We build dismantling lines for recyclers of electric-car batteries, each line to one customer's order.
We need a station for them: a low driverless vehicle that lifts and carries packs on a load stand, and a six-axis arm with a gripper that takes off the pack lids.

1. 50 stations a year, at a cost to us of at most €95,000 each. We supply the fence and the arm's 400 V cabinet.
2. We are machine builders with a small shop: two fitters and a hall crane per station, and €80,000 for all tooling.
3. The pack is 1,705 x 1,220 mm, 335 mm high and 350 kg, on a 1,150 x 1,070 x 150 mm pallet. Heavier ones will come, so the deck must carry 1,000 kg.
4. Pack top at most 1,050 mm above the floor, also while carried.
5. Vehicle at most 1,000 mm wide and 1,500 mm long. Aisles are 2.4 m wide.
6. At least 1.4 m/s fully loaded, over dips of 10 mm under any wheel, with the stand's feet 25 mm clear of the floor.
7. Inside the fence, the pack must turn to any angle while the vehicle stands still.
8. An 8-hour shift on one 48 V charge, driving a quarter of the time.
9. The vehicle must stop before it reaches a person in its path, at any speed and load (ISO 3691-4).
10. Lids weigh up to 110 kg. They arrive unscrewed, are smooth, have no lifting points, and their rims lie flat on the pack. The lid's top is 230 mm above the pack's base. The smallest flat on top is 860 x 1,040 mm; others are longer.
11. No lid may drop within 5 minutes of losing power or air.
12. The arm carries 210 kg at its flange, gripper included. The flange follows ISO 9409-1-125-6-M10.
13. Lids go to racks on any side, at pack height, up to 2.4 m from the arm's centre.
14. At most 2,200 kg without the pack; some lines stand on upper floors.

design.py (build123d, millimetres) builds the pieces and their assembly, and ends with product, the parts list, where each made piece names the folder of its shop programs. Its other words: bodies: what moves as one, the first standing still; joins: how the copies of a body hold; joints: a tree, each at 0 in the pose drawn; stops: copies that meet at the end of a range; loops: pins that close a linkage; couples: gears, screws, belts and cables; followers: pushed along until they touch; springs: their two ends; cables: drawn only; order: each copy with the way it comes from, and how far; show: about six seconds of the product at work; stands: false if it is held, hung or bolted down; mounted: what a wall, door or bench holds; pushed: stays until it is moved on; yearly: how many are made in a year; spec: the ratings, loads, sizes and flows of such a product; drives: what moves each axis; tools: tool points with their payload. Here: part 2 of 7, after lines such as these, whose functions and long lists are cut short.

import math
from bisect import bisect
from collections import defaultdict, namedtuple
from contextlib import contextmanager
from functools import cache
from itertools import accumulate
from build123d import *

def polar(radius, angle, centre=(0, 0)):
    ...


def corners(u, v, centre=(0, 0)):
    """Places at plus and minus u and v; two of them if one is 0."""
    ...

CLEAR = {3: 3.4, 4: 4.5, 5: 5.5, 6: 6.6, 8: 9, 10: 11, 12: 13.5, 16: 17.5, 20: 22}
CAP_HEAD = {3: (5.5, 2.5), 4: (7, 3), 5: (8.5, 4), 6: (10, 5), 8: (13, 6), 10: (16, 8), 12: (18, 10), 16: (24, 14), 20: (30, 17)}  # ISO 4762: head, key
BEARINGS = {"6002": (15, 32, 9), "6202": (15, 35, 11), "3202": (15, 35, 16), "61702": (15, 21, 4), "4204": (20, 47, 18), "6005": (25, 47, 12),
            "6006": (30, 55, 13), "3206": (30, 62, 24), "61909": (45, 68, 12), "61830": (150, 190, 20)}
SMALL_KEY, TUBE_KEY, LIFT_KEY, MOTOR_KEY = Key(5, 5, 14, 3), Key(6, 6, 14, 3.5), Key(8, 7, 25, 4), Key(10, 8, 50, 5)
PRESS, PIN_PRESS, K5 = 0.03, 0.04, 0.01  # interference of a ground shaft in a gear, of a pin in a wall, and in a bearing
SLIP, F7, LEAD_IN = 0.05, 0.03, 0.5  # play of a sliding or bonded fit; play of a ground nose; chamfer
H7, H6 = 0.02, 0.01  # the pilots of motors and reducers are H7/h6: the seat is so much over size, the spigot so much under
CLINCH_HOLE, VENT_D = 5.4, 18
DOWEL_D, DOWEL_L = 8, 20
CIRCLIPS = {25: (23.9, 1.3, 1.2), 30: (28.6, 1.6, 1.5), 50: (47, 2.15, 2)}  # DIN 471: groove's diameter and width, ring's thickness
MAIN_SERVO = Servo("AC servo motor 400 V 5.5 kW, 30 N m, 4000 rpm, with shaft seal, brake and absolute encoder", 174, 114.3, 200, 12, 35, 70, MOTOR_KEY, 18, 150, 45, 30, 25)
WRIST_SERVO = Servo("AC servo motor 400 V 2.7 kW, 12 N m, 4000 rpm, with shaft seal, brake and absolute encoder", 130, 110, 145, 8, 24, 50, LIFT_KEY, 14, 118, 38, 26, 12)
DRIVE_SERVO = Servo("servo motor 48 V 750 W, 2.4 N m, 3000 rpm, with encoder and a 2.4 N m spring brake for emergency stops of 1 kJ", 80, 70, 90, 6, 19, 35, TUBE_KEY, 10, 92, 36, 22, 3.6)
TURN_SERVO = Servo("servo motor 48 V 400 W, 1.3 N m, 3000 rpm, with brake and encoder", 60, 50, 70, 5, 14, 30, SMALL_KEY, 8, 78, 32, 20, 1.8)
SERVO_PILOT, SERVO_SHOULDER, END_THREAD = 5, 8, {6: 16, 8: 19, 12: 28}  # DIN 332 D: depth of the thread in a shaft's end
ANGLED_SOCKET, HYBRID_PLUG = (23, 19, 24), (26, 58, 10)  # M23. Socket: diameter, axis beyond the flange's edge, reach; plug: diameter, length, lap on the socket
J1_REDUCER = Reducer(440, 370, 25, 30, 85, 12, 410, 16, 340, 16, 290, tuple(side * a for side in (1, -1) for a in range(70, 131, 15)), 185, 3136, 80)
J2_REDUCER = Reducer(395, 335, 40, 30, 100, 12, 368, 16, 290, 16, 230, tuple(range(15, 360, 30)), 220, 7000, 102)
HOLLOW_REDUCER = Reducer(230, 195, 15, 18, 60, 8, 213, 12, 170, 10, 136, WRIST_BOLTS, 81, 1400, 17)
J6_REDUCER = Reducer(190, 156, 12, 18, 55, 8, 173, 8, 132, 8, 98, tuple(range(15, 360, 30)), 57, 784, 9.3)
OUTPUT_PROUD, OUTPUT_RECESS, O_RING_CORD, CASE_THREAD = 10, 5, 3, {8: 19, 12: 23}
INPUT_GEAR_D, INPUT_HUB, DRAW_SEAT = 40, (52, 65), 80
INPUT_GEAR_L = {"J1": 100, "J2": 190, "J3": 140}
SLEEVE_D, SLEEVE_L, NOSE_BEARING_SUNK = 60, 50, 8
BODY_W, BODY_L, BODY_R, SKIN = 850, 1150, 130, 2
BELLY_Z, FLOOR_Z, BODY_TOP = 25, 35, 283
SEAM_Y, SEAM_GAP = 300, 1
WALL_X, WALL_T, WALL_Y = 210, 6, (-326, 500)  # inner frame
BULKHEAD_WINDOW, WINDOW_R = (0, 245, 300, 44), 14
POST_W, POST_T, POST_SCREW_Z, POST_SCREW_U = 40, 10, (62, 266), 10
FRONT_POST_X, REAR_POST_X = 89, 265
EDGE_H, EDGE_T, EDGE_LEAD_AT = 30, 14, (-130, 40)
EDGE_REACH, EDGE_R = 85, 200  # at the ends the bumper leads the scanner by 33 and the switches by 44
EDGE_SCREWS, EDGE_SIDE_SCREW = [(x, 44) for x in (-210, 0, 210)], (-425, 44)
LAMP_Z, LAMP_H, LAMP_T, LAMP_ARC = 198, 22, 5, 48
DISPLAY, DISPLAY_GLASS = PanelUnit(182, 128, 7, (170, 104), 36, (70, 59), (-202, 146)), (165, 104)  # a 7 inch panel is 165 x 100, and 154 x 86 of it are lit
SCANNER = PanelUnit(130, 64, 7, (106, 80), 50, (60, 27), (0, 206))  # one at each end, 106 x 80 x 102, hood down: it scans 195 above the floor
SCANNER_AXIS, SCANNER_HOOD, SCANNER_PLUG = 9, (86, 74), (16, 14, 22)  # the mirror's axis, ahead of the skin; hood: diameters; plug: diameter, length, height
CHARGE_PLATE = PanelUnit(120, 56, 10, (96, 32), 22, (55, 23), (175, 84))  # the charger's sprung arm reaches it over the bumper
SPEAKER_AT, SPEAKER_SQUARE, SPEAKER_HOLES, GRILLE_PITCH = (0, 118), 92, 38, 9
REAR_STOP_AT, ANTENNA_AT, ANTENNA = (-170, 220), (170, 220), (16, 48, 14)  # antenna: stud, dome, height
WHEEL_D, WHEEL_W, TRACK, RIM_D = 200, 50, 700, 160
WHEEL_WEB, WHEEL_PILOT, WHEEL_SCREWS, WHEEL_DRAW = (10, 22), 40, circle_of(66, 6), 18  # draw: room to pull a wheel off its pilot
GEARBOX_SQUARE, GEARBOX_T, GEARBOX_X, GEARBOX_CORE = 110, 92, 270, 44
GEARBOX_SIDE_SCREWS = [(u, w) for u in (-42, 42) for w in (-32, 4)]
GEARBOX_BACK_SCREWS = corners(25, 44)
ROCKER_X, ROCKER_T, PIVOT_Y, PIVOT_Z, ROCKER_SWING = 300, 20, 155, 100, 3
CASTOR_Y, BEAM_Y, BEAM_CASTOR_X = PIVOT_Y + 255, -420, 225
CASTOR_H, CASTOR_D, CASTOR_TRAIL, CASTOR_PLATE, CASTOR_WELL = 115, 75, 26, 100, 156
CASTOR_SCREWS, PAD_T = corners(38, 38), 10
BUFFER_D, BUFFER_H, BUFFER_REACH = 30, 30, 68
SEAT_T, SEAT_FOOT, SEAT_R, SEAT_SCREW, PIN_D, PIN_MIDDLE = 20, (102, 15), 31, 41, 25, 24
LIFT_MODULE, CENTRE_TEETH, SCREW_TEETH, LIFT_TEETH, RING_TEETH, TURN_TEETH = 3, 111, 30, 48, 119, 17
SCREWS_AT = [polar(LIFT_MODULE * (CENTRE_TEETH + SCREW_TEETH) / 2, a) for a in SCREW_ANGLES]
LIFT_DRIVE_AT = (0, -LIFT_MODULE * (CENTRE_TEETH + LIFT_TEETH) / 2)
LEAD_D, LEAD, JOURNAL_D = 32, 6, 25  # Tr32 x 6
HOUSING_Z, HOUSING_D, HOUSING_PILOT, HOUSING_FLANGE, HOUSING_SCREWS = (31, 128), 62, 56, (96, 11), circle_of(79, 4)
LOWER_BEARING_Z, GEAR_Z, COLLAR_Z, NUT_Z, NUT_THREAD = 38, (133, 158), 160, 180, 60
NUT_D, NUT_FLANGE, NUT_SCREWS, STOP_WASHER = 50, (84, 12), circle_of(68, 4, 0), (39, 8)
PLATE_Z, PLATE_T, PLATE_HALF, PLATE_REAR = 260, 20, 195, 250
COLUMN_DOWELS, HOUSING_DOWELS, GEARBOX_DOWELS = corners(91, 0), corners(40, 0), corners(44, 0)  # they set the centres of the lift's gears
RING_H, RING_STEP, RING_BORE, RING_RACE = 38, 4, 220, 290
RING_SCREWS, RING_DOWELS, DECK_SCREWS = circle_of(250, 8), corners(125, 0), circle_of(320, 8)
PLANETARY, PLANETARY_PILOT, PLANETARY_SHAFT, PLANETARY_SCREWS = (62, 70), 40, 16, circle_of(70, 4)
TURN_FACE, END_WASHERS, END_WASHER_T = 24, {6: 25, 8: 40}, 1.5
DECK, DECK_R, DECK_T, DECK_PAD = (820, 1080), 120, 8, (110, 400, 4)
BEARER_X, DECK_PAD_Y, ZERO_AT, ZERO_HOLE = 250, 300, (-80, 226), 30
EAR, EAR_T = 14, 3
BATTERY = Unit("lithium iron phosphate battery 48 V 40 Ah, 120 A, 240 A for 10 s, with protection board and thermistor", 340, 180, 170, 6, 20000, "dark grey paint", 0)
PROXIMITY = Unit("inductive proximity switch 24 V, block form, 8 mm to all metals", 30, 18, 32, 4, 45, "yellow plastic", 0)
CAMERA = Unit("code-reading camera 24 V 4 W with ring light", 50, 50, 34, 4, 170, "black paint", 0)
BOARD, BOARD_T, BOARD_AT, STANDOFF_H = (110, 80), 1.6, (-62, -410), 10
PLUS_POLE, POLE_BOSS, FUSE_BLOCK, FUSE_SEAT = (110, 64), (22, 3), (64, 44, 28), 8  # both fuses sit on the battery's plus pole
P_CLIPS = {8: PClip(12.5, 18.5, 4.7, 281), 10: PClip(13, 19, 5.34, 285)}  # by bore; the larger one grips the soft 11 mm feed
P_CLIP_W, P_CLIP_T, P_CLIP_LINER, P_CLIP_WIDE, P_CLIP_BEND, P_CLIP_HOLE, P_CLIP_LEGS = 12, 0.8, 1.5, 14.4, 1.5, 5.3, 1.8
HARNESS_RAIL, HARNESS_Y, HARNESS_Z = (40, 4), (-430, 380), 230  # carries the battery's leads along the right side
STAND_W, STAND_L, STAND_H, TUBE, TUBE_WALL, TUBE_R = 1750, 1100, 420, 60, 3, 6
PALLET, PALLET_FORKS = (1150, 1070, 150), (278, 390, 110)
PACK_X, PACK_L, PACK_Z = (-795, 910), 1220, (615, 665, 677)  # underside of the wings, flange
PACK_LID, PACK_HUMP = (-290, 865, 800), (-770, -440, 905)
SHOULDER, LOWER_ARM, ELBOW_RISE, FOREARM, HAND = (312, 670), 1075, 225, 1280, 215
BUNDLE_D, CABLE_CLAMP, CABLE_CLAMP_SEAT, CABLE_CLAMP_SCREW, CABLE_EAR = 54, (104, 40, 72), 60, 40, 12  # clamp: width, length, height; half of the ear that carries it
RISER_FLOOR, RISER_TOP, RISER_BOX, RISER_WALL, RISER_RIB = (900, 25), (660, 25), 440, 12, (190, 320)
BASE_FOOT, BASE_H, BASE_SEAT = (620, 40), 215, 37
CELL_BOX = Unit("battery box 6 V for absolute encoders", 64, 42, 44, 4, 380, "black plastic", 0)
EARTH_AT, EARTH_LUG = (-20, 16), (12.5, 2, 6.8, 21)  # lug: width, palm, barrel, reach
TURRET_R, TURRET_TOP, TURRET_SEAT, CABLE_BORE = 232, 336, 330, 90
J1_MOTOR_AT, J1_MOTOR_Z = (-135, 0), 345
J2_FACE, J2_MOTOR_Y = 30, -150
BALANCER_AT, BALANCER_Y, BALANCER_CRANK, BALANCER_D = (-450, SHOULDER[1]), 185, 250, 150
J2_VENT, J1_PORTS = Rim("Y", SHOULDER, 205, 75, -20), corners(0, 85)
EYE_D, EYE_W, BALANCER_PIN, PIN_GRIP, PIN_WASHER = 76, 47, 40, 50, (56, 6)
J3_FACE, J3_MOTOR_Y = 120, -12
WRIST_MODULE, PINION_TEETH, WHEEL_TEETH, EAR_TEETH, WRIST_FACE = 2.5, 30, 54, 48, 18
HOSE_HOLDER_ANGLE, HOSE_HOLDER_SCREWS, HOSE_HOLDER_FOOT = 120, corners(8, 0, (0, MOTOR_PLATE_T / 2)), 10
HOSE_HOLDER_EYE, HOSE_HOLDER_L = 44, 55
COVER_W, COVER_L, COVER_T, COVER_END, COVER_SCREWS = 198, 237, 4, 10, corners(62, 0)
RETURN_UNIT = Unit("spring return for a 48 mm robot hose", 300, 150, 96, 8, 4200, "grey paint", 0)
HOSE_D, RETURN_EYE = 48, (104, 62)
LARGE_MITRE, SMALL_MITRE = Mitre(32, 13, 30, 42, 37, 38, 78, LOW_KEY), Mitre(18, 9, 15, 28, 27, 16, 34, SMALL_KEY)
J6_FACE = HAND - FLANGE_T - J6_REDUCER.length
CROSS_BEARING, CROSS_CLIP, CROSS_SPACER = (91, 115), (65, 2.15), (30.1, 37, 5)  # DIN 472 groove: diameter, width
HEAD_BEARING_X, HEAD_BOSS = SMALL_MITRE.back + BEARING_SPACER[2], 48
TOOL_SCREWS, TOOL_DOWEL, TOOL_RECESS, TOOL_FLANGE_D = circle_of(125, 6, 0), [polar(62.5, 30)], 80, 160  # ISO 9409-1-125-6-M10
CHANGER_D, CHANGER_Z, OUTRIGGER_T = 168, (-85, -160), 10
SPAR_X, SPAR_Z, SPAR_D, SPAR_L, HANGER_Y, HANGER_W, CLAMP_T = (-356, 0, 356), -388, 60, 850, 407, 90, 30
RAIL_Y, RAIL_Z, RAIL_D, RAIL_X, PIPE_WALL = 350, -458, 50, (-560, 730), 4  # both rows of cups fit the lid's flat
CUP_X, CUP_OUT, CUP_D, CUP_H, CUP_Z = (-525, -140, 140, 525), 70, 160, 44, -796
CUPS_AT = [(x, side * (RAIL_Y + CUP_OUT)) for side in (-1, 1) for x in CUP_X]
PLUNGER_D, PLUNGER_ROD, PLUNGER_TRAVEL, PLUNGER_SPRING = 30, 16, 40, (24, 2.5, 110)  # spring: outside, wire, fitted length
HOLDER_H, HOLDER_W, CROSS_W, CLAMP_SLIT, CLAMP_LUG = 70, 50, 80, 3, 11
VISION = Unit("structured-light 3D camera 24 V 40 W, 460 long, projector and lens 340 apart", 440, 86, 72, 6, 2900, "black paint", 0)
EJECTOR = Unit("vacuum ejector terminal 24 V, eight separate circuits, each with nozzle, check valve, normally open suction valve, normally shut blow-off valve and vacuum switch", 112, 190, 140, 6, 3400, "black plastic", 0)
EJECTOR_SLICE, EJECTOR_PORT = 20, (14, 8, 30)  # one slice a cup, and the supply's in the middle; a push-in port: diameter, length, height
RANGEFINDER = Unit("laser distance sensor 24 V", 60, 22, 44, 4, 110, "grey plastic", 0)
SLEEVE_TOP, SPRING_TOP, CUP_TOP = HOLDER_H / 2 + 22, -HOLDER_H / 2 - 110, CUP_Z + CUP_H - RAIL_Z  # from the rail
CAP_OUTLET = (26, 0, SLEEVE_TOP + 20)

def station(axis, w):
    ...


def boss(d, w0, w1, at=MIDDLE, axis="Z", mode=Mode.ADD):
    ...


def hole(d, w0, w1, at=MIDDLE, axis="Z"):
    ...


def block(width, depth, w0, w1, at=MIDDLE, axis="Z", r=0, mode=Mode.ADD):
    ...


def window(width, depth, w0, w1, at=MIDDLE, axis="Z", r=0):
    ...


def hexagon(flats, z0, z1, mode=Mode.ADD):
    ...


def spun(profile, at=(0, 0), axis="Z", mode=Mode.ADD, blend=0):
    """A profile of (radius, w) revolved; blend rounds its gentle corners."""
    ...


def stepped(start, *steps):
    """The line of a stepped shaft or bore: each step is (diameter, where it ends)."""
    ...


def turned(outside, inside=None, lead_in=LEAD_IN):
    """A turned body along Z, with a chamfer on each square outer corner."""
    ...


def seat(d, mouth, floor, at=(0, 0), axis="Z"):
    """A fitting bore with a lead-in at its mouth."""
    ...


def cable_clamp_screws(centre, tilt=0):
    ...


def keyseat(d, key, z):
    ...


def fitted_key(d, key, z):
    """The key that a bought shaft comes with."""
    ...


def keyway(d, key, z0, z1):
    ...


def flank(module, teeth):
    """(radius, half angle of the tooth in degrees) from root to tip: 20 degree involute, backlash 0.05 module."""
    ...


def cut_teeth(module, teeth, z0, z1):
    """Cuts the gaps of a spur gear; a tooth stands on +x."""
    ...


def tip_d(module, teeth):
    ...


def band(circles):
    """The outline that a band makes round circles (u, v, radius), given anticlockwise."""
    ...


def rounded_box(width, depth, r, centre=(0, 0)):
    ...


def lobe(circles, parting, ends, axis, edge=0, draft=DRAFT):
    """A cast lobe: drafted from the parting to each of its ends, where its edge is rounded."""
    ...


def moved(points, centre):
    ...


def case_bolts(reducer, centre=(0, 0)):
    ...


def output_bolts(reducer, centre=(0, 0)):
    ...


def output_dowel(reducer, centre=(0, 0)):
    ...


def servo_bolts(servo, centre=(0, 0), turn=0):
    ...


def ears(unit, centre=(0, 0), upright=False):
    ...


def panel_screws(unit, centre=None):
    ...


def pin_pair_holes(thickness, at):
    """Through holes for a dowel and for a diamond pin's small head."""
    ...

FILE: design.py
@cache
def make_bearing_ring(number, outer):
    """The outer ring has the play of its seat taken off."""
    bore, outside, width = BEARINGS[number]
    race, row = (bore + (outside - bore) * share + 0.06 * outer for share in (0.32, 0.55))
    track = stepped(0, (race, 0.3 * width - 0.03 * outer), (row, 0.7 * width + 0.03 * outer), (race, width))
    with BuildPart() as ring:
        spun(stepped(0, (outside - SLIP, width)) + track[::-1] if outer else track + stepped(0, (bore, width))[::-1])
    return ring.part


@cache
def make_bush(bore, outside, length):
    with BuildPart() as bush:
        boss(outside + PRESS, 0, length)
        hole(bore + K5 + SLIP, 0, length)
    return bush.part


@cache
def make_o_ring(bore, cord):
    with BuildPart() as ring:
        Torus((bore + cord) / 2, cord / 2)
    return ring.part


@cache
def make_sleeve(bore, outside, length):
    with BuildPart() as sleeve:
        boss(outside, 0, length)
        hole(bore, 0, length)
    return sleeve.part


@cache
def make_clinch_nut():
    with BuildPart() as nut:
        boss(7.9, 0, 2)
        boss(CLINCH_HOLE, -0.9, 0)
        hole(4, -0.9, 2)
    return nut.part


@cache
def make_grommet(size):
    """The panel's outer face is z = 0."""
    with BuildPart() as grommet:
        for z in (0, -size.panel - size.lip):
            boss(size.rim, z, z + size.lip)
        fillet(grommet.edges(), 0.4 * size.lip)
        boss(size.hole, -size.panel, 0)
        if size.bore:
            hole(size.bore, -size.panel - size.lip, size.lip)
            fillet(grommet.edges().filter_by(GeomType.CIRCLE).filter_by(lambda e: abs(e.radius - size.bore / 2) < 0.01), 0.2 * size.lip)
    return grommet.part


@cache
def make_edge_trim(length, height):
    wall, leg = 1.2, 5
    with BuildPart() as trim:
        block(length + 2 * leg, height + 2 * leg, -wall, WALL_T + wall, r=WINDOW_R + leg)
        window(2 * length, 2 * height, 0, WALL_T)
        block(length, height, 0, WALL_T, r=WINDOW_R)
        window(length - 2 * wall, height - 2 * wall, -wall, WALL_T + wall, r=WINDOW_R - wall)
    return trim.part


@cache
def make_tube_plug():
    bore = RAIL_D - 2 * PIPE_WALL
    with BuildPart() as plug:
        turned(stepped(-17, (bore - 2.4, 0), (RAIL_D, 5)), lead_in=1.5)
        for z in (-14, -10, -6):
            boss(bore + SLIP, z, z + 2)
        hole(bore - 6, -17, 0)
    return plug.part


def make_earth_lug():
    width, palm, barrel, reach = EARTH_LUG
    with BuildPart() as lug:
        boss(width, 0, palm)
        block(reach - 8, width, 0, palm, [((reach - 8) / 2, 0)])
        boss(barrel, reach - 10, reach, [(0, barrel / 2 + 0.1)], "X")
        hole(8.4, 0, palm)
    return lug.part


def make_hose_holder():
    """x = 0 lies on the motor hood; the hose runs along z."""
    eye = (HOSE_HOLDER_L - 30, HOSE_HOLDER_L)
    with BuildPart() as holder:
        block(HOSE_HOLDER_FOOT, 30, 0, HOSE_HOLDER_L, [(HOSE_HOLDER_FOOT / 2, 0)])
        block(HOSE_HOLDER_EYE, 30, *eye, [(HOSE_HOLDER_EYE / 2, 0)])
        boss(HOSE_D + 14, *eye, [(HOSE_HOLDER_EYE, 0)])
        hole(HOSE_D + 0.5, *eye, [(HOSE_HOLDER_EYE, 0)])
        hole(CLEAR[6], 0, HOSE_HOLDER_FOOT, HOSE_HOLDER_SCREWS, "X")
    return holder.part


@cache
def make_circlip(d):
    groove, _, thickness = CIRCLIPS[d]
    with BuildPart() as clip:
        boss(d + 5, 0, thickness)
        block(6, 11, 0, thickness, [(d / 2 + 2, 0)], r=2)
        hole(groove, 0, thickness)
        window(10, 2, 0, thickness, [(d / 2 + 1.5, 0)])
    return clip.part


def make_bore_circlip():
    with BuildPart() as clip:  # DIN 472, 62 x 2
        boss(CROSS_CLIP[0], 0, 2)
        hole(55, 0, 2)
        block(8, 24, 0, 2, [(25, 0)], r=3)
        window(20, 10, 0, 2, [(28, 0)])
    return clip.part


def make_shaft_seal(bore, outside, width):
    with BuildPart() as seal:
        spun([(bore / 2 + 1, 0), (outside / 2, 0), (outside / 2, width), (outside / 2 - 2, width), (outside / 2 - 2, 2), (bore / 2 + 3, 2), (bore / 2 + 2, width - 1), (bore / 2, width - 2)])
    return seal.part


@cache
def make_cable_clamp():
    """It stands on z = 0; the bundle runs along y."""
    width, length, height = CABLE_CLAMP
    with BuildPart() as clamp:
        block(width, length, 0, height, r=8)
        hole(BUNDLE_D + 1, -length, length, [(0, height / 2)], "Y")
        hole(CLEAR[8], 0, height, cable_clamp_screws((0, 0)))
        hole(15, CABLE_CLAMP_SEAT, height, cable_clamp_screws((0, 0)))
    return clamp.part


def clip_eye(d):
    """Where a P-clip holds its cable, from its screw: beside it, and above the wall."""
    return P_CLIPS[d].screw, d / 2 + P_CLIP_LINER + P_CLIP_T


@cache
def make_p_clip_band(d):
    """The cable runs along y above x = 0, and the screw is at +x."""
    size = P_CLIPS[d]
    r, b = d / 2 + P_CLIP_LINER + P_CLIP_T / 2, P_CLIP_BEND + P_CLIP_T / 2  # to the middle of the band: the loop, the upper leg's bend
    zl, zu = r + P_CLIP_T / 2, P_CLIP_LEGS - P_CLIP_T / 2
    fall = math.asin((zl - zu - b) / (r + b))
    xb = (r + b) * math.cos(fall)
    deg = math.degrees(fall)
    with BuildPart() as band:
        with BuildLine(Plane.XZ) as path:
            Line((size.end, P_CLIP_T / 2), (0, P_CLIP_T / 2))
            CenterArc((0, zl), r, -90, -270 - deg)
            CenterArc((xb, zu + b), b, 180 - deg, 90 + deg)
            Line((xb, zu), (size.end, zu))
        with BuildSketch(Plane(origin=(size.end, 0, P_CLIP_T / 2), x_dir=(0, 1, 0), z_dir=(-1, 0, 0))):
            Rectangle(P_CLIP_W, P_CLIP_T)
        sweep(path=path.line)
        with Locations((size.screw, 0)):
            Cylinder(P_CLIP_HOLE / 2, 10, mode=Mode.SUBTRACT)
        fillet(band.edges().filter_by(Axis.Z).group_by(Axis.X)[-1], 0.4 * P_CLIP_W)  # the legs' rounded ends
    return band.part


@cache
def make_p_clip_liner(d):
    with BuildPart() as liner:
        with BuildSketch(Plane.YZ) as channel:  # a channel that grips the band's edges
            with Locations((0, (P_CLIP_T + P_CLIP_LINER - 0.8) / 2)):
                Rectangle(P_CLIP_WIDE, P_CLIP_T + P_CLIP_LINER + 0.8)
            with Locations((0, P_CLIP_T / 2)):
                Rectangle(P_CLIP_W + 0.1, P_CLIP_T + 0.1, mode=Mode.SUBTRACT)
            with Locations((0, -0.5)):
                Rectangle(P_CLIP_W - 4, 1.2, mode=Mode.SUBTRACT)
        extrude(amount=P_CLIPS[d].run)
        revolve(channel.sketch, axis=Axis((0, 0, clip_eye(d)[1]), (0, 1, 0)), revolution_arc=P_CLIPS[d].arc)
        split(bisect_by=Plane.XY)  # the screw presses the lips flat on the face below
    return liner.part


def make_blanking_plug():
    with BuildPart() as plug:
        turned(stepped(-DECK_T, (ZERO_HOLE + SLIP, 0), (ZERO_HOLE + 6, 2)))
        hole(ZERO_HOLE - 4, -DECK_T, -1)
    return plug.part


@cache
def make_anchor():
    with BuildPart() as anchor:  # only what stands above the concrete
        boss(20, 0, RISER_FLOOR[1] + 28)
        boss(37, RISER_FLOOR[1], RISER_FLOOR[1] + 3)
        hexagon(30, RISER_FLOOR[1] + 3, RISER_FLOOR[1] + 21)
    return anchor.part


@cache
def make_standoff():
    with BuildPart() as standoff:
        hexagon(5.5, 0, STANDOFF_H)
        boss(3, -6, 0)
        hole(3, STANDOFF_H - 7, STANDOFF_H)
    return standoff.part


@cache
def make_slot_nut():
    with BuildPart() as nut:
        block(13, 22, 0, 4)
        block(7.8, 22, -3, 0)
        hole(8, -3, 4)
    return nut.part


@cache
def make_buffer():
    with BuildPart() as buffer:
        boss(BUFFER_D, 0, BUFFER_H)
        boss(8, -10, 0)
    return buffer.part


# ================================================================ motors and reducers
def servo_socket(servo):
    """The mouth of a motor's keyed socket for power, brake and encoder. On the wrist motors it is angled, and looks toward the flange."""
    middle = -servo.stator - servo.brake / 2
    if servo is WRIST_SERVO:
        return Vector(0, servo.square / 2 + ANGLED_SOCKET[1], middle + ANGLED_SOCKET[2])
    return Vector(0, servo.square / 2 + (22 if servo is MAIN_SERVO else 12), middle)


def servo_body(servo, z0, z1):
    """The frame's section: a square whose corners leave room for the flange screws."""
    with BuildSketch(station("Z", z0)) as outline:
        Rectangle(servo.square - 4, servo.square - 4)
        across = servo.circle - CAP_HEAD[servo.bolt][0] - 4
        Rectangle(across, across, rotation=45, mode=Mode.INTERSECT)
    extrude(outline.sketch, z1 - z0)


@cache
def make_servo_stator(servo):
    with BuildPart() as stator:
        block(servo.square, servo.square, -servo.flange, 0, r=servo.square / 12)
        servo_body(servo, -servo.stator, -servo.flange)
        turned(stepped(-2, (servo.pilot - H6, SERVO_PILOT)))
        hole(servo.shaft + 5 + SLIP, -servo.stator, SERVO_PILOT)
        hole(servo.square / 2 + 1, 14 - servo.stator, -servo.flange - 8)
        hole(CLEAR[servo.bolt], -servo.flange, 0, servo_bolts(servo))
    return stator.part


@cache
def make_servo_rotor(servo):
    disc = -servo.stator - servo.brake / 2
    with BuildPart() as rotor:
        spun([(0, disc - servo.brake / 2 - 10), *stepped(disc - servo.brake / 2 - 10, (8, disc - 3), (servo.square / 2, disc + 3), (servo.shaft + 5, 14.1 - servo.stator),
             (servo.square / 2, -servo.flange - 8.1), (servo.shaft + 5, SERVO_SHOULDER), (servo.shaft - SLIP, servo.reach - 1)), (servo.shaft / 2 - 1, servo.reach), (0, servo.reach)])
        fitted_key(servo.shaft, servo.key, (SERVO_SHOULDER + servo.reach) / 2)
        if servo is MAIN_SERVO:
            hole(12, servo.reach - END_THREAD[12], servo.reach)
    return rotor.part


@cache
def make_servo_brake(servo):
    end, disc = -servo.stator - servo.brake, -servo.stator - servo.brake / 2
    with BuildPart() as brake:
        servo_body(servo, end, -servo.stator)
        hole(servo.square / 2 + 2, disc - 3.3, disc + 3.3)
        hole(servo.shaft + 7, end, -servo.stator)
        mouth = servo_socket(servo).Y
        if servo is WRIST_SERVO:
            block(HYBRID_PLUG[0], HYBRID_PLUG[0], servo.square / 2 - 3, mouth + HYBRID_PLUG[0] / 2, [(0, disc)], "Y", r=1)
            boss(ANGLED_SOCKET[0], disc, servo_socket(servo).Z, [(0, mouth)])
        else:
            socket, length = (23, 25) if servo is MAIN_SERVO else (18, 15)
            boss(socket, mouth - length, mouth, [(0, disc)], "Y")
            block(3, 3, mouth - length, mouth, [(socket / 2, disc)], "Y")
        if servo is MAIN_SERVO:
            hole(6, end, end + 14, COVER_SCREWS)
    return brake.part


@cache
def make_servo_encoder(servo):
    end = -servo.stator - servo.brake
    with BuildPart() as encoder:
        boss(servo.square * (0.46 if servo.kg > 10 else 0.8), end - servo.encoder, end)
        chamfer(encoder.edges().sort_by(Axis.Z)[0], 3)
        hole(8.2, end - 11, end)
    return encoder.part


@cache
def make_hybrid_plug():
    """z = 0 is the mouth of its socket."""
    d, length, lap = HYBRID_PLUG
    with BuildPart() as plug:
        turned(stepped(-lap, (d, lap), (d - 3, length - lap - 12), (d - 7, length - lap)))
        hole(ANGLED_SOCKET[0], -lap, 0)
    return plug.part


def main_bearings(reducer, play):
    low, high = 2 - reducer.spigot, reducer.length - OUTPUT_PROUD
    d = reducer.out - SLIP + 2 * play
    return stepped(low, (d, low + 4 - play), (d + 8, low + 14 + play), (d, high - 18 - play), (d + 8, high - 8 + play), (d, high))


def o_ring_bore(reducer):
    return reducer.body - 5


@cache
def make_reducer_case(reducer):
    groove, fit = -reducer.spigot / 2, reducer.body - H6
    with BuildPart() as case:
        outside = stepped(1 - reducer.spigot, (fit, groove - 2), (o_ring_bore(reducer), groove + 2), (fit, 0), (reducer.od, reducer.flange), (reducer.body, reducer.length - OUTPUT_PROUD))
        inside = main_bearings(reducer, 0.04)
        spun([(fit / 2 - 1, -reducer.spigot), *outside, *inside[:0:-1], (inside[0][0], -reducer.spigot)])
        hole(CLEAR[reducer.bolt], 0, reducer.flange, case_bolts(reducer))
    return case.part


def output_depth(reducer):
    return 2 * reducer.out_bolt


def input_reach(axis):
    """How far an input gear's tip lies past the mounting face of its reducer."""
    tip = SERVO_SHOULDER + INPUT_GEAR_L[axis]
    return {"J1": J1_MOTOR_Z - tip - BASE_H, "J2": J2_MOTOR_Y + tip - J2_FACE, "J3": J3_MOTOR_Y + tip - J3_FACE}[axis]


@cache
def make_reducer_output(reducer):
    top, low = reducer.length, -reducer.spigot
    with BuildPart() as carrier:
        outside = main_bearings(reducer, 0)
        spun([(0, outside[0][1]), *outside[:-1], (outside[-1][0], top - 1), (outside[-1][0] - 1, top), (0, top)])
        hole(reducer.out_bolt, top - output_depth(reducer), top, output_bolts(reducer))
        hole(DOWEL_D, top - DOWEL_L / 2, top, output_dowel(reducer))
        if reducer is J1_REDUCER:
            hole(CABLE_BORE, low, top)
            hole(8, top - 40, top, J1_PORTS)  # grease ways to its gears
            hole(INPUT_GEAR_D + 2, input_reach("J1") - 1, top, [J1_MOTOR_AT])
            hole(INPUT_HUB[0] + 2, input_reach("J1") + INPUT_GEAR_L["J1"] - INPUT_HUB[1] - 1, top, [J1_MOTOR_AT])
        elif reducer is HOLLOW_REDUCER:
            hole(50, low, top)
            hole(SLEEVE_D + SLIP, low, low + SLEEVE_L + 0.1)
            hole(SLEEVE_D + 8, low + 19.9, low + 30.1)
            hole(BEARINGS["6006"][1], top - NOSE_BEARING_SUNK - BEARINGS["6006"][2], top)
        elif reducer is J6_REDUCER:
            hole(30 + SLIP, low, 30.1)
            hole(38, 9.9, 20.1)
        else:
            hole(INPUT_GEAR_D + 2, low, input_reach("J2" if reducer is J2_REDUCER else "J3") + 1)
            hole(8, low, top)  # grease way
    return carrier.part


@cache
def make_input_gear(axis):
    with BuildPart() as gear:
        turned(stepped(0, INPUT_HUB, (INPUT_GEAR_D, INPUT_GEAR_L[axis])))
        seat(MAIN_SERVO.shaft, 0, MAIN_SERVO.reach - SERVO_SHOULDER + 0.5)
        keyway(MAIN_SERVO.shaft, MAIN_SERVO.key, 0, MAIN_SERVO.reach - SERVO_SHOULDER - 3)
        hole(CLEAR[12], 0, DRAW_SEAT)
        hole(20, DRAW_SEAT, INPUT_GEAR_L[axis])
    return gear.part


@cache
def make_input_sleeve():
    low = -HOLLOW_REDUCER.spigot
    with BuildPart() as sleeve:
        turned(stepped(low, (SLEEVE_D, low + 20), (SLEEVE_D + 7, low + 30), (SLEEVE_D, low + SLEEVE_L)), stepped(low, (45, low + SLEEVE_L)))
        keyway(45, TUBE_KEY, low, low + SLEEVE_L)
    return sleeve.part


def make_j6_input_shaft():
    """z = 0 is the wrist's centre."""
    with BuildPart() as shaft:
        turned(stepped(SMALL_MITRE.front, (15 - SLIP, SMALL_MITRE.back), (15 + K5, HEAD_BEARING_X + BEARINGS["3202"][2]), (20, J6_FACE - 12), (30, J6_FACE + 10), (37, J6_FACE + 20), (30, J6_FACE + 30)))
        keyseat(15, SMALL_KEY, SPINDLE_KEYS[0][1])
    return shaft.part


@cache
def make_mitre(size):
    """z = 0 is the apex of the pitch cone; a tooth stands on +x."""
    slant = math.sqrt(2)
    cone = WRIST_MODULE * size.teeth / slant
    inner, root = 1 - size.face / cone, 1.2 * WRIST_MODULE
    side = [(r, a * 0.93) for r, a in flank(WRIST_MODULE, size.teeth * slant)]
    side = [(side[0][0] - 1, side[0][1]), *side[-3:]]
    outline = [polar(r, -a) for r, a in side] + [polar(r, a) for r, a in side[::-1]]
    heel = [Vector(u / slant, v, (2 * cone - u) / slant) for u, v in outline]
    root_r, root_z = (cone - root) / slant, (cone + root) / slant
    toe = [(root_r * inner - 0.4, root_z * inner - 0.4), (root_r * inner - 3, root_z * inner + 2), (root_r * inner - 3, size.front)] if size.front > root_z * inner + 2 else [(size.front * root_r / root_z, size.front)]
    with BuildPart() as gear:
        spun([(size.bore / 2, size.front), *toe[::-1], (root_r + 0.4, root_z + 0.4), (root_r - 3, root_z + 4), (size.hub / 2, root_z + 4), (size.hub / 2, size.back - 3),
              (size.foot / 2, size.back), (size.bore / 2 + LEAD_IN, size.back), (size.bore / 2, size.back - LEAD_IN)])
        tooth = Solid.make_loft([Wire.make_polygon([p * share for p in heel]) for share in (inner, 1)], ruled=True)
        with PolarLocations(0, size.teeth):
            add(tooth)
        keyway(size.bore, size.key, 0, size.back)
    return gear.part


def balancer_length():
    return SHOULDER[0] - BALANCER_CRANK - BALANCER_AT[0]


def make_balancer_barrel():
    with BuildPart() as barrel:
        spun([(0, 58), (BALANCER_D / 2 - 14, 58), (BALANCER_D / 2, 72), (BALANCER_D / 2, 410), (40, 430), (0, 430)], axis="X")
        boss(EYE_D, -EYE_W / 2, EYE_W / 2, axis="Y")
        block(60, 60, -EYE_W / 2, EYE_W / 2, [(30, 0)], "Y")
        hole(BALANCER_PIN + 5, -EYE_W, EYE_W, axis="Y")
        hole(BALANCER_D - 24, 90, 380, axis="X")
        hole(36 + SLIP, 380, 430, axis="X")
    return barrel.part


def make_balancer_rod():
    eye = [(balancer_length(), 0)]
    with BuildPart() as rod:
        boss(BALANCER_D - 24 - SLIP, 95, 135, axis="X")
        boss(36, 135, balancer_length(), axis="X")
        boss(EYE_D, -EYE_W / 2, EYE_W / 2, eye, "Y")
        hole(BALANCER_PIN + 5, -EYE_W, EYE_W, eye, "Y")
    return rod.part


# A right-angle gearbox has its output along +z and its motor on +y.
@cache
def make_gearbox_case():
    half = GEARBOX_SQUARE / 2
    with BuildPart() as case:
        block(GEARBOX_SQUARE, GEARBOX_SQUARE, -GEARBOX_T / 2, GEARBOX_T / 2, r=5)
        hole(GEARBOX_CORE - 12 + SLIP, -36, GEARBOX_T / 2)
        hole(GEARBOX_CORE + 20, 23.9, 36.1)
        hole(DRIVE_SERVO.pilot, half - SERVO_PILOT - 1, half, axis="Y")
        hole(34 + SLIP, 0, half, axis="Y")
        hole(DRIVE_SERVO.bolt, half - 14, half, servo_bolts(DRIVE_SERVO), "Y")
        for side in (1, -1):
            hole(8, side * half, side * (half - 14), GEARBOX_SIDE_SCREWS, "X")
        hole(8, -GEARBOX_T / 2, 12 - GEARBOX_T / 2, GEARBOX_BACK_SCREWS)
        hole(DOWEL_D, -GEARBOX_T / 2, 12 - GEARBOX_T / 2, GEARBOX_DOWELS)
    return case.part


def gearbox_core():
    return [(GEARBOX_CORE - 12, 24), (GEARBOX_CORE + 19, 36), (GEARBOX_CORE - 12, GEARBOX_T / 2 + 2)]


def wheel_face():
    """The wheel's seat, from the middle of its gearbox."""
    return TRACK / 2 - WHEEL_W / 2 + WHEEL_WEB[0] - GEARBOX_X


@cache
def make_wheel_gearbox_output():
    with BuildPart() as output:
        turned(stepped(-35, *gearbox_core(), (86, wheel_face()), (WHEEL_PILOT - 2 * SLIP, wheel_face() + 10)))
        hole(8, wheel_face() - 15, wheel_face(), WHEEL_SCREWS)
    return output.part


def make_lift_gearbox_output():
    low, high = (z - FLOOR_Z - GEARBOX_T / 2 for z in GEAR_Z)
    with BuildPart() as output:
        turned(stepped(-35, *gearbox_core()[:2], (GEARBOX_CORE - 12, low), (JOURNAL_D - SLIP, high)))
        fitted_key(JOURNAL_D, LIFT_KEY._replace(length=22), (low + high) / 2)
        hole(8, high - END_THREAD[8], high)
    return output.part


@cache
def make_gearbox_input(servo, d):
    """z = 0 is the motor's flange face."""
    with BuildPart() as coupling:
        boss(d, SERVO_SHOULDER, servo.reach + 3)
        seat(servo.shaft, SERVO_SHOULDER, servo.reach + 0.5)
        keyway(servo.shaft, servo.key, SERVO_SHOULDER, servo.reach)
    return coupling.part


def make_planetary_case():
    square, length = PLANETARY
    with BuildPart() as case:
        block(square, square, -length, 0, r=5)
        turned(stepped(-2, (PLANETARY_PILOT - SLIP, 5)))
        hole(22 + SLIP, -length, 5)
        hole(44, -34.1, -15.9)
        hole(28 + SLIP, -length, -30)
        hole(TURN_SERVO.pilot, -length, SERVO_PILOT + 1 - length)
        hole(6, -14, 0, PLANETARY_SCREWS)
        hole(TURN_SERVO.bolt, -length, 12 - length, servo_bolts(TURN_SERVO))
    return case.part


def make_planetary_output():
    low, high = PLATE_T + RING_STEP, PLATE_T + RING_STEP + TURN_FACE
    with BuildPart() as output:
        turned(stepped(-36.5, (28, -34), (43, -16), (22, low), (PLANETARY_SHAFT - SLIP, high)))
        fitted_key(PLANETARY_SHAFT, SMALL_KEY._replace(length=20), (low + high) / 2)
        hole(6, high - END_THREAD[6], high)
    return output.part


def slewing_race(play):
    return stepped(RING_STEP, (RING_RACE + 2 * play, 12 - play), (RING_RACE + 10 + 2 * play, 24 + play), (RING_RACE + 2 * play, RING_H - 6))


def make_slewing_inner_ring():
    top = RING_H - 6
    with BuildPart() as ring:
        spun([(RING_BORE / 2, 0), (RING_RACE / 2, 0), *slewing_race(0)[1:], (RING_BORE / 2, top)])
        hole(CLEAR[8], 0, top, RING_SCREWS)
        hole(15, top - 9, top, RING_SCREWS)
        pin_pair_holes(top, RING_DOWELS)
    return ring.part


def make_slewing_outer_ring():
    race, tip = slewing_race(0.04), tip_d(LIFT_MODULE, RING_TEETH) / 2
    with BuildPart() as ring:
        spun([(tip, RING_STEP), (tip, RING_H), (race[0][0], RING_H), *race[-2::-1]])
        hole(8, RING_H - 18, RING_H, DECK_SCREWS)
        cut_teeth(LIFT_MODULE, RING_TEETH, RING_STEP, RING_H)
    return ring.part


# ================================================================ castors, tyres and electric units
@cache
def make_castor_plate():
    with BuildPart() as plate:
        block(CASTOR_PLATE, CASTOR_PLATE, -6, 0, r=10)
        boss(40, -14, -6)
        boss(52, -20, -14)
        hole(CLEAR[8], -6, 0, CASTOR_SCREWS)
    return plate.part


@cache
def make_castor_fork():
    axle = (CASTOR_TRAIL, CASTOR_D / 2 - CASTOR_H)
    with BuildPart() as fork:
        boss(76, -28, -6.1)
        with BuildSketch(station("X", -7)):
            add(band([(0, -36, 22), (*axle, 17)]))
        extrude(amount=14)
        hole(40.1, -14, -6)
        hole(52.1, -20.1, -13.9)
        spun([(0, -30), *stepped(-30, (24, -26.1), (15, 26.1), (24, 30)), (0, 30)], axle, "X")
    return fork.part


@cache
def make_castor_wheel():
    with BuildPart() as wheel:
        turned(stepped(7.1, (CASTOR_D, 31)), lead_in=3)
        hole(15 + SLIP, 7, 31)
        hole(28, 26, 31)
    return wheel.part


@cache
def make_tyre():
    with BuildPart() as tyre:
        boss(WHEEL_D, 0, WHEEL_W)
        fillet(tyre.edges().filter_by(GeomType.CIRCLE), 6)
        hole(RIM_D, 0, WHEEL_W)
    return tyre.part


def unit_socket(unit):
    """The mouth of a unit's keyed plug, and the way that it looks."""
    if unit in (PROXIMITY, RANGEFINDER):
        return Vector(unit.width / 2 + 2, 0, unit.height * 5 / 8), Vector(1, 0, 0)
    if unit in (CAMERA, VISION):
        return Vector(min(0, 30 - unit.width / 2), unit.depth / 2 + 2, unit.height / 2), Vector(0, 1, 0)
    return Vector(unit.width / 2 - 14, 0, unit.height + 12), Vector(0, 0, 1)

@cache
def make_unit(unit):
    """A boxed unit on z = 0, with two ears and a keyed plug."""
    mouth, way = unit_socket(unit)
    with BuildPart() as box:
        block(unit.width, unit.depth, 0, unit.height, r=min(unit.depth / 8, 10))
        block(unit.width + 2 * EAR + 4 * (unit.bolt > 6), min(unit.depth - 6, 60), 0, EAR_T)
        hole(CLEAR[unit.bolt], 0, EAR_T, ears(unit))
        if unit.fins:
            window(unit.width - 44, unit.depth / unit.fins / 2, unit.height - 5, unit.height, [(-12, unit.depth * ((k + 0.5) / unit.fins - 0.5)) for k in range(unit.fins)])
        if unit is CAMERA:
            boss(44, unit.height, unit.height + 8)
            boss(22, unit.height, unit.height + 16)
        elif unit is VISION:
            hole(36, 0, 4, corners(VISION.width / 2 - 50, 0))
        elif unit in (RETURN_UNIT, CELL_BOX, EJECTOR):
            chamfer(box.faces().sort_by(Axis.Z)[-1].edges(), 4)
        elif way.Z:
            block(18, min(unit.depth - 8, 44), unit.height, mouth.Z, [(mouth.X, 0)])
        if not way.Z:
            with Locations(Plane(mouth - way * 2, z_dir=way)):
                Cylinder(5, 4)
        if unit is RETURN_UNIT:  # the carriage that holds the hose
            boss(HOSE_D + 24, -30, 30, [RETURN_EYE], "X")
            hole(HOSE_D + 2, -30, 30, [RETURN_EYE], "X")
    return box.part


def make_battery():
    top = BATTERY.height + POLE_BOSS[1]
    with BuildPart() as battery:
        add(make_unit(BATTERY))
        boss(POLE_BOSS[0], BATTERY.height, top, [PLUS_POLE])
        hole(8, top - 15, top, [PLUS_POLE])
    return battery.part


def make_fuse():
    with BuildPart() as fuse:
        block(*FUSE_BLOCK[:2], 0, FUSE_BLOCK[2], r=4)
        hole(CLEAR[8], 0, FUSE_SEAT)
        hole(15, FUSE_SEAT, FUSE_BLOCK[2])
    return fuse.part


def panel_cutout(unit):
    return [size + 1 for size in unit.body]


@cache
def make_panel_unit(unit):
    """A bezel on the panel's face at z = 0, and a body behind it."""
    with BuildPart() as panel:
        block(unit.width, unit.height, 0, unit.bezel, r=4)
        block(*unit.body, -unit.deep, unit.bezel, r=3)
        hole(4, 0, 6.4, panel_screws(unit, (0, 0)))
    return panel.part


@cache
def make_display():
    with BuildPart() as display:
        add(make_panel_unit(DISPLAY))
        window(*(size + 3 for size in DISPLAY_GLASS), DISPLAY.bezel - 2, DISPLAY.bezel)
    return display.part


def make_display_glass():
    with BuildPart() as glass:
        block(*DISPLAY_GLASS, DISPLAY.bezel - 2, DISPLAY.bezel - 0.5)
    return glass.part


@cache
def make_scanner():
    d, length, height = SCANNER_PLUG
    with BuildPart() as scanner:
        add(make_panel_unit(SCANNER))
        boss(SCANNER_HOOD[0], 0, SCANNER.body[1] / 2, [(0, SCANNER_AXIS)], "Y")
        boss(d, -SCANNER.deep - length, -SCANNER.deep, [(0, height)])
        add(make_scanner_window(), mode=Mode.SUBTRACT)
    return scanner.part


@cache
def make_scanner_window():
    (wide, narrow), low = SCANNER_HOOD, -SCANNER.body[1] / 2
    with BuildPart() as hood:
        spun([(0, 0), (wide / 2, 0), (narrow / 2, low), (0, low)], (0, SCANNER_AXIS), "Y")
        window(SCANNER.width, SCANNER.width, -wide, SCANNER.bezel - 2)
    return hood.part


def make_antenna():
    stud, dome, height = ANTENNA
    with BuildPart() as antenna:
        boss(dome, 0, height)
        fillet(antenna.edges().sort_by(Axis.Z)[-1], 8)
        boss(stud, -16, 0)
    return antenna.part


def make_charging_plate():
    with BuildPart() as plate:
        add(make_panel_unit(CHARGE_PLATE))
        block(40, CHARGE_PLATE.height - 28, CHARGE_PLATE.bezel - 2, CHARGE_PLATE.bezel + 1, corners(27, 0))
    return plate.part


def make_speaker():
    with BuildPart() as speaker:
        block(SPEAKER_SQUARE, SPEAKER_SQUARE, -6, 0, r=10)
        spun([(0, -38), (24, -38), (24, -22), (40, -6), (0, -6)])
        spun([(0, -16), (12, -16), (36, 0), (0, 0)], mode=Mode.SUBTRACT)
        hole(4, -6, 0, corners(SPEAKER_HOLES, SPEAKER_HOLES))
    return speaker.part


@cache
def make_switch_body(d, collar, deep, room=0):
    """A collar on the panel's face at z = 0; room: the travel of a head's stem in it."""
    with BuildPart() as body:
        turned(stepped(-deep, (d - 1, -16), (d, 0), (d + 7, collar)))
        if room:
            hole(10 + SLIP, 0, collar)
            hole(15, -3 - room, 0)
    return body.part


def make_isolator_knob():
    with BuildPart() as knob:
        spun([(0, -3), (7, -3), (7, 0), (5, 0), (5, 11.2), (14, 11.2), (14, 16), (0, 16)])
        block(8, 38, 16, 30, r=3)
    return knob.part


@cache
def make_corner_lamp():
    with BuildPart() as lamp:
        with BuildSketch(Plane.XZ):
            Polygon((BODY_R, -LAMP_H / 2), (BODY_R + LAMP_T, 3 - LAMP_H / 2), (BODY_R + LAMP_T, LAMP_H / 2 - 3), (BODY_R, LAMP_H / 2), align=None)
        revolve(axis=Axis.Z, revolution_arc=LAMP_ARC)
    return lamp.part


def end_band(grow, thickness, z0, z1, from_y):
    """A band round the near end of the body, grow outside its skin."""
    block(BODY_W + 2 * grow, BODY_L + 2 * grow, z0, z1, r=BODY_R + grow)
    window(BODY_W + 2 * (grow - thickness), BODY_L + 2 * (grow - thickness), z0, z1, r=BODY_R + grow - thickness)
    window(2 * BODY_W, 2 * BODY_L, z0, z1, [(0, BODY_L - from_y)])


@cache
def make_safety_edge():
    span = (BELLY_Z, BELLY_Z + EDGE_H)
    with BuildPart() as edge:
        block(BODY_W + 2 * EDGE_T, BODY_L + 2 * EDGE_REACH, *span, r=EDGE_R)
        fillet(edge.edges().filter_by(Plane.XY), 6)
        window(BODY_W, BODY_L, *span, r=BODY_R)
        window(2 * BODY_W, 2 * BODY_L, *span, [(0, BODY_L + EDGE_SIDE_SCREW[0] + 20)])
        hole(6, -BODY_L / 2, -BODY_L / 2 - 10, EDGE_SCREWS, "Y")
        hole(6, -BODY_W / 2 - 10, BODY_W / 2 + 10, [EDGE_SIDE_SCREW], "X")
    return edge.part


# ================================================================ bought parts of the gripper, and the load
def make_changer_master():
    with BuildPart() as master:
        turned(stepped(CHANGER_Z[0] - 30, (70, CHANGER_Z[0]), (CHANGER_D, 0), (TOOL_RECESS - SLIP, 6)), lead_in=1)
        block(50, 80, CHANGER_Z[0], -30, corners(CHANGER_D / 2 + 14, 0), r=5)
        hole(CLEAR[10], -20, 0, TOOL_SCREWS)
        hole(18, CHANGER_Z[0], -20, TOOL_SCREWS)
        hole(10, -11, 0, [(u, -v) for u, v in TOOL_DOWEL])
    return master.part


def make_changer_plate():
    with BuildPart() as plate:
        turned(stepped(CHANGER_Z[1], (CHANGER_D, CHANGER_Z[0])), lead_in=1)
        block(50, 80, CHANGER_Z[0] - 45, CHANGER_Z[0] - 1, corners(CHANGER_D / 2 + 14, 0), r=5)
        hole(70, CHANGER_Z[0] - 31, CHANGER_Z[0])
        hole(10, CHANGER_Z[1], CHANGER_Z[1] + 22, TOOL_SCREWS)
    return plate.part


@cache
def make_plunger_sleeve():
    """z = 0 is the middle of its holder."""
    with BuildPart() as sleeve:
        boss(PLUNGER_D, -HOLDER_H / 2, SLEEVE_TOP)
        hexagon(41, -HOLDER_H / 2 - 10, -HOLDER_H / 2)
        boss(PLUNGER_D + 6, SPRING_TOP, -HOLDER_H / 2 - 10)
        hole(PLUNGER_ROD + SLIP, SPRING_TOP, HOLDER_H)
    return sleeve.part


@cache
def make_plunger_rod():
    with BuildPart() as rod:
        turned(stepped(CUP_TOP - 12, (16, CUP_TOP), (34, SPRING_TOP - PLUNGER_SPRING[2]), (PLUNGER_ROD + 2, SPRING_TOP - PLUNGER_TRAVEL), (PLUNGER_ROD, SLEEVE_TOP), (12, SLEEVE_TOP + 12)))
        hole(6, CUP_TOP - 12, SLEEVE_TOP + 12)
    return rod.part


@cache
def make_ejector():
    d, length, height = EJECTOR_PORT
    with BuildPart() as terminal:
        add(make_unit(EJECTOR))
        window(EJECTOR.width, 1, EJECTOR.height - 4, EJECTOR.height, [(0, EJECTOR_SLICE * (k + 0.5)) for k in range(-4, 4)])
        for x, y in CUPS_AT:
            side = math.copysign(1, x)
            boss(d, side * (EJECTOR.width / 2 - 1), side * (EJECTOR.width / 2 + length), [(ejector_slice(x, y), height)], "X")
    return terminal.part


def ejector_slice(x, y):
    """Where the circuit of the cup at x, y lies, from the terminal's middle."""
    return math.copysign(EJECTOR_SLICE * (1 + (x * y > 0) + 2 * (abs(x) < SPAR_X[2])), y)


@cache
def make_plunger_cap():
    with BuildPart() as cap:
        turned(stepped(SLEEVE_TOP, (24, CAP_OUTLET[2] + 10)))
        boss(15, 0, CAP_OUTLET[0], [CAP_OUTLET[1:]], "X")
        hole(12, SLEEVE_TOP, SLEEVE_TOP + 14)
        hole(10, SLEEVE_TOP, CAP_OUTLET[2] + 5)
        hole(8, 0, CAP_OUTLET[0], [CAP_OUTLET[1:]], "X")
    return cap.part


@cache
def make_suction_cup():
    r = CUP_D / 2
    with BuildPart() as cup:
        spun([(8, 0), (8, -12), (r - 22, -12), (r - 12, -16), (r - 22, -27), (r - 4, -CUP_H), (r, -CUP_H), (r, 6 - CUP_H), (r - 10, -27), (r - 3, -19), (r - 3, -12), (r - 16, 0)])
    return cup.part


def make_pallet():
    width, depth, height = PALLET
    with BuildPart() as pallet:
        block(width, depth, 0, height, r=24)
        window(PALLET_FORKS[1], 2 * PALLET_FORKS[2], -depth, depth, corners(PALLET_FORKS[0], 0), "Y", r=16)
        window(340, 84, -width, width, corners(255, 0, (0, PALLET_FORKS[2] - 42)), "X", r=16)
    return pallet.part


def make_pack():
    under, middle = STAND_H + PALLET[2], sum(PACK_X) / 2
    with BuildPart() as pack:
        lobe(rounded_box(PALLET[0] + 30, PACK_L - 130, 60), PACK_Z[0] + 5, [under], "Z", draft=15)
        lobe(rounded_box(PACK_X[1] - PACK_X[0] - 60, PACK_L - 60, 60, (middle, 0)), PACK_Z[1], [PACK_Z[0]], "Z", 12, 15)
        block(PACK_X[1] - PACK_X[0], PACK_L, PACK_Z[1], PACK_Z[2], [(middle, 0)], r=60)
        for (left, right, top), draft in ((PACK_HUMP, 4), ((PACK_HUMP[0], PACK_LID[1], PACK_Z[2] + 40), 10), ((*PACK_LID[:2], PACK_LID[2] - 18), 18), ((PACK_LID[0] + 4, PACK_LID[1] - 190, PACK_LID[2]), 19)):
            lobe(rounded_box(right - left, PACK_L - 60 - draft, 80, ((left + right) / 2, 0)), PACK_Z[2], [top], "Z", 12, draft)
    return pack.part


# ================================================================ catalogue units
STOP_BUTTON_D = 22  # threaded body in the hole
STOP_BUTTON_COLLAR = 29.5  # collar diameter
STOP_BUTTON_COLLAR_H = 11  # collar height
STOP_BUTTON_HEAD = 40  # mushroom head diameter
STOP_BUTTON_HEAD_H = 19  # head height
STOP_BUTTON_RISE = 39  # head's top above the panel
STOP_BUTTON_TRAVEL = 5  # travel to the latch
STOP_BUTTON_PANEL = 2  # panel thickness that it is drawn for
STOP_BUTTON_MAX_PANEL = 5  # thickest panel
STOP_BUTTON_NUT = 29  # fixing ring diameter
STOP_BUTTON_NUT_H = 6  # fixing ring height
STOP_BUTTON_DEEP = 47  # depth behind the panel's front, without solder tabs
STOP_BUTTON_BLOCK_W = 10  # width of one contact block
STOP_BUTTON_BLOCK_L = 38  # length of the contact blocks
STOP_BUTTON_BLOCKS = 2  # contact blocks side by side
STOP_BUTTON_SCREW = 5.5  # head of a terminal screw, turned from behind


def make_stop_button_body():
    with BuildPart() as body:
        Cylinder(STOP_BUTTON_COLLAR / 2, STOP_BUTTON_COLLAR_H, align=(Align.CENTER, Align.CENTER, Align.MIN))
        fillet(body.edges().group_by(Axis.Z)[-1], 1.2)
        Cylinder(STOP_BUTTON_D / 2, STOP_BUTTON_MAX_PANEL + STOP_BUTTON_NUT_H + 2, rotation=(180, 0, 0), align=(Align.CENTER, Align.CENTER, Align.MIN))
        with Locations((0, 0, STOP_BUTTON_COLLAR_H)):
            Cylinder(0.41 * STOP_BUTTON_D + 0.15, 2 * STOP_BUTTON_TRAVEL + 2, mode=Mode.SUBTRACT)  # the head's stem slides here
    return body.part


def make_stop_button_head():
    with BuildPart() as head:
        with Locations((0, 0, STOP_BUTTON_RISE - STOP_BUTTON_HEAD_H / 2)):
            Cylinder(STOP_BUTTON_HEAD / 2, STOP_BUTTON_HEAD_H)
        fillet(head.edges().group_by(Axis.Z)[-1], 0.5 * STOP_BUTTON_HEAD_H)
        fillet(head.edges().group_by(Axis.Z)[0], 1.5)
        with Locations((0, 0, STOP_BUTTON_COLLAR_H - 0.8)):
            Cylinder(0.41 * STOP_BUTTON_D, STOP_BUTTON_RISE - STOP_BUTTON_COLLAR_H - 2, align=(Align.CENTER, Align.CENTER, Align.MIN))
        with BuildSketch(Plane.XY.offset(STOP_BUTTON_RISE)):  # arrows that show the way to turn
            for a in (0, 120, 240):
                SlotArc(CenterArc((0, 0), 0.19 * STOP_BUTTON_HEAD, a, 60), 0.035 * STOP_BUTTON_HEAD)
                with Locations(Location((0.19 * STOP_BUTTON_HEAD * math.cos(math.radians(a)), 0.19 * STOP_BUTTON_HEAD * math.sin(math.radians(a)), 0), (0, 0, a + 30))):
                    RegularPolygon(0.07 * STOP_BUTTON_HEAD, 3)
        extrude(amount=-0.7, mode=Mode.SUBTRACT)
    return head.part


def make_stop_button_nut():
    with BuildPart() as nut:
        with Locations((0, 0, -STOP_BUTTON_PANEL - STOP_BUTTON_NUT_H / 2)):
            Cylinder(STOP_BUTTON_NUT / 2, STOP_BUTTON_NUT_H)
            with PolarLocations(STOP_BUTTON_NUT / 2, 12):
                Cylinder(0.05 * STOP_BUTTON_NUT, STOP_BUTTON_NUT_H, mode=Mode.SUBTRACT)
            Cylinder(STOP_BUTTON_D / 2, STOP_BUTTON_NUT_H, mode=Mode.SUBTRACT)
    return nut.part


def make_stop_button_contacts():
    top = -STOP_BUTTON_MAX_PANEL - STOP_BUTTON_NUT_H - 2
    with BuildPart() as contacts:
        with Locations((0, 0, top - 3)):
            Box(STOP_BUTTON_COLLAR, STOP_BUTTON_COLLAR, 6)  # coupling on the body's end
        fillet(contacts.edges().filter_by(Axis.Z), 2)
        with Locations((0, 0, (top - 6 - STOP_BUTTON_DEEP) / 2)):
            with GridLocations(STOP_BUTTON_BLOCK_W, 0, STOP_BUTTON_BLOCKS, 1):
                Box(STOP_BUTTON_BLOCK_W - 0.3, STOP_BUTTON_BLOCK_L, STOP_BUTTON_DEEP + top - 6)
        with GridLocations(STOP_BUTTON_BLOCK_W, STOP_BUTTON_BLOCK_L, STOP_BUTTON_BLOCKS, 2):
            with Locations((0, 0, 8 - STOP_BUTTON_DEEP)):
                Box(4.5, 12, 4.5, mode=Mode.SUBTRACT)  # the wire goes in at the block's end
        with GridLocations(STOP_BUTTON_BLOCK_W, STOP_BUTTON_BLOCK_L - 10, STOP_BUTTON_BLOCKS, 2):
            with Locations((0, 0, -STOP_BUTTON_DEEP)):
                Cylinder(STOP_BUTTON_SCREW / 2 + 0.5, 6, mode=Mode.SUBTRACT)
            with Locations((0, 0, 2.2 - STOP_BUTTON_DEEP)):
                Cylinder(STOP_BUTTON_SCREW / 2, 2.4)  # terminal screw, sunk
            with Locations((0, 0, 1 - STOP_BUTTON_DEEP)):
                Box(STOP_BUTTON_SCREW, 1, 1.6, mode=Mode.SUBTRACT)
    return contacts.part


TAPER_BEARING_BORE = 25  # bore
TAPER_BEARING_OD = 47  # outside diameter
TAPER_BEARING_T = 15  # width in all, back to back
TAPER_BEARING_B = 15  # width of the inner ring
TAPER_BEARING_CW = 11.5  # width of the outer ring
TAPER_BEARING_RI = 0.6  # inner ring: corner radius at the back, smallest
TAPER_BEARING_RO = 0.6  # outer ring: corner radius at the back, smallest
TAPER_BEARING_ROLLER = 5.2  # roller diameter, middle
TAPER_BEARING_N = 19  # rollers
TAPER_BEARING_ANGLE = 15.996  # outer raceway from the axis
TAPER_BEARING_LEAN = 13.995  # roller axis from the shaft's axis
TAPER_BEARING_APEX = -65.17  # height where the cones meet
TAPER_BEARING_S = 74.429  # from there to the roller's middle


def make_taper_bearing_outer_ring():
    slope = math.tan(math.radians(TAPER_BEARING_ANGLE))
    with BuildPart() as ring:
        Cylinder((TAPER_BEARING_OD - SLIP) / 2, TAPER_BEARING_CW, align=(Align.CENTER, Align.CENTER, Align.MIN))
        fillet(ring.edges().filter_by(GeomType.CIRCLE).sort_by(Axis.Z)[0], TAPER_BEARING_RO)
        Cone(0.04 - TAPER_BEARING_APEX * slope, 0.04 + (TAPER_BEARING_CW - TAPER_BEARING_APEX) * slope, TAPER_BEARING_CW, align=(Align.CENTER, Align.CENTER, Align.MIN), mode=Mode.SUBTRACT)
    return ring.part


def make_taper_bearing_inner_ring():
    half = math.radians(TAPER_BEARING_ANGLE - TAPER_BEARING_LEAN)  # the roller's own taper
    slope = math.tan(math.radians(TAPER_BEARING_LEAN) - half)
    long = 0.68 * TAPER_BEARING_B
    low, high = TAPER_BEARING_T - 0.87 * TAPER_BEARING_B, TAPER_BEARING_T - 0.19 * TAPER_BEARING_B  # the raceway lies between two ribs
    r_low, r_high = (low - TAPER_BEARING_APEX) * slope + 0.05, (high - TAPER_BEARING_APEX) * slope + 0.05
    cage = (TAPER_BEARING_BORE + TAPER_BEARING_OD) / 4 + 0.2 * TAPER_BEARING_ROLLER
    flare = 0.41 * TAPER_BEARING_B * math.tan(math.radians(TAPER_BEARING_LEAN))
    with BuildPart() as ring:
        with Locations((0, 0, (low + high) / 2)):
            Cone(cage - flare, cage + flare, 0.82 * TAPER_BEARING_B)
            Cone(cage - flare - 0.12 * TAPER_BEARING_ROLLER, cage + flare - 0.12 * TAPER_BEARING_ROLLER, 0.82 * TAPER_BEARING_B, mode=Mode.SUBTRACT)
        with Locations(*[Rot(0, 0, 360 * k / TAPER_BEARING_N) * Pos(0, 0, TAPER_BEARING_APEX) * Rot(0, TAPER_BEARING_LEAN, 0) * Pos(0, 0, TAPER_BEARING_S) for k in range(TAPER_BEARING_N)]):
            Cone((TAPER_BEARING_S - long / 2) * math.tan(half), (TAPER_BEARING_S + long / 2) * math.tan(half), long)
        with BuildSketch(Plane.XZ):
            Polygon((TAPER_BEARING_BORE / 2, TAPER_BEARING_T - TAPER_BEARING_B), (r_low + 0.12 * TAPER_BEARING_ROLLER, TAPER_BEARING_T - TAPER_BEARING_B), (r_low + 0.12 * TAPER_BEARING_ROLLER, low), (r_low, low), (r_high, high),
                    (r_high + 0.35 * TAPER_BEARING_ROLLER, high), (r_high + 0.35 * TAPER_BEARING_ROLLER, TAPER_BEARING_T), (TAPER_BEARING_BORE / 2, TAPER_BEARING_T), align=None)
        revolve(axis=Axis.Z)
        fillet(ring.edges().filter_by(GeomType.CIRCLE).group_by(Axis.Z)[-1].sort_by(SortBy.RADIUS)[0], TAPER_BEARING_RI)
    return ring.part


# ================================================================ vehicle: chassis
CASTORS_AT = corners(ROCKER_X, 0, (0, CASTOR_Y)) + corners(BEAM_CASTOR_X, 0, (0, BEAM_Y))
SEAT_OFFSET = (PIN_MIDDLE + SEAT_T) / 2
SEAT_SCREWS_AT = [p for x in (-ROCKER_X, ROCKER_X) for p in corners(SEAT_OFFSET, SEAT_SCREW, (x, PIVOT_Y))] + corners(SEAT_SCREW, SEAT_OFFSET, (0, BEAM_Y))
BUFFERS_AT = corners(ROCKER_X, BUFFER_REACH, (0, PIVOT_Y)) + corners(BUFFER_REACH, 0, (0, BEAM_Y))
HOUSING_SCREWS_AT = [p for centre in SCREWS_AT for p in moved(HOUSING_SCREWS, centre)]
NUT_SCREWS_AT = [p for centre in SCREWS_AT for p in moved(NUT_SCREWS, centre)]
LIFT_DRIVE_SCREWS = moved([(v, u) for u, v in GEARBOX_BACK_SCREWS], LIFT_DRIVE_AT)
LIFT_DOWELS = COLUMN_DOWELS + moved([(v, u) for u, v in GEARBOX_DOWELS], LIFT_DRIVE_AT) + [p for centre in SCREWS_AT for p in moved(HOUSING_DOWELS, centre)]
POST_X, POST_Y = BODY_W / 2 - SKIN - POST_T / 2, BODY_L / 2 - SKIN - POST_T / 2
SIDE_POSTS, END_POSTS = corners(POST_X, SEAM_Y), corners(FRONT_POST_X, 0, (0, -POST_Y)) + corners(REAR_POST_X, 0, (0, POST_Y))
HARNESS_X = POST_X - POST_T / 2 - HARNESS_RAIL[1]
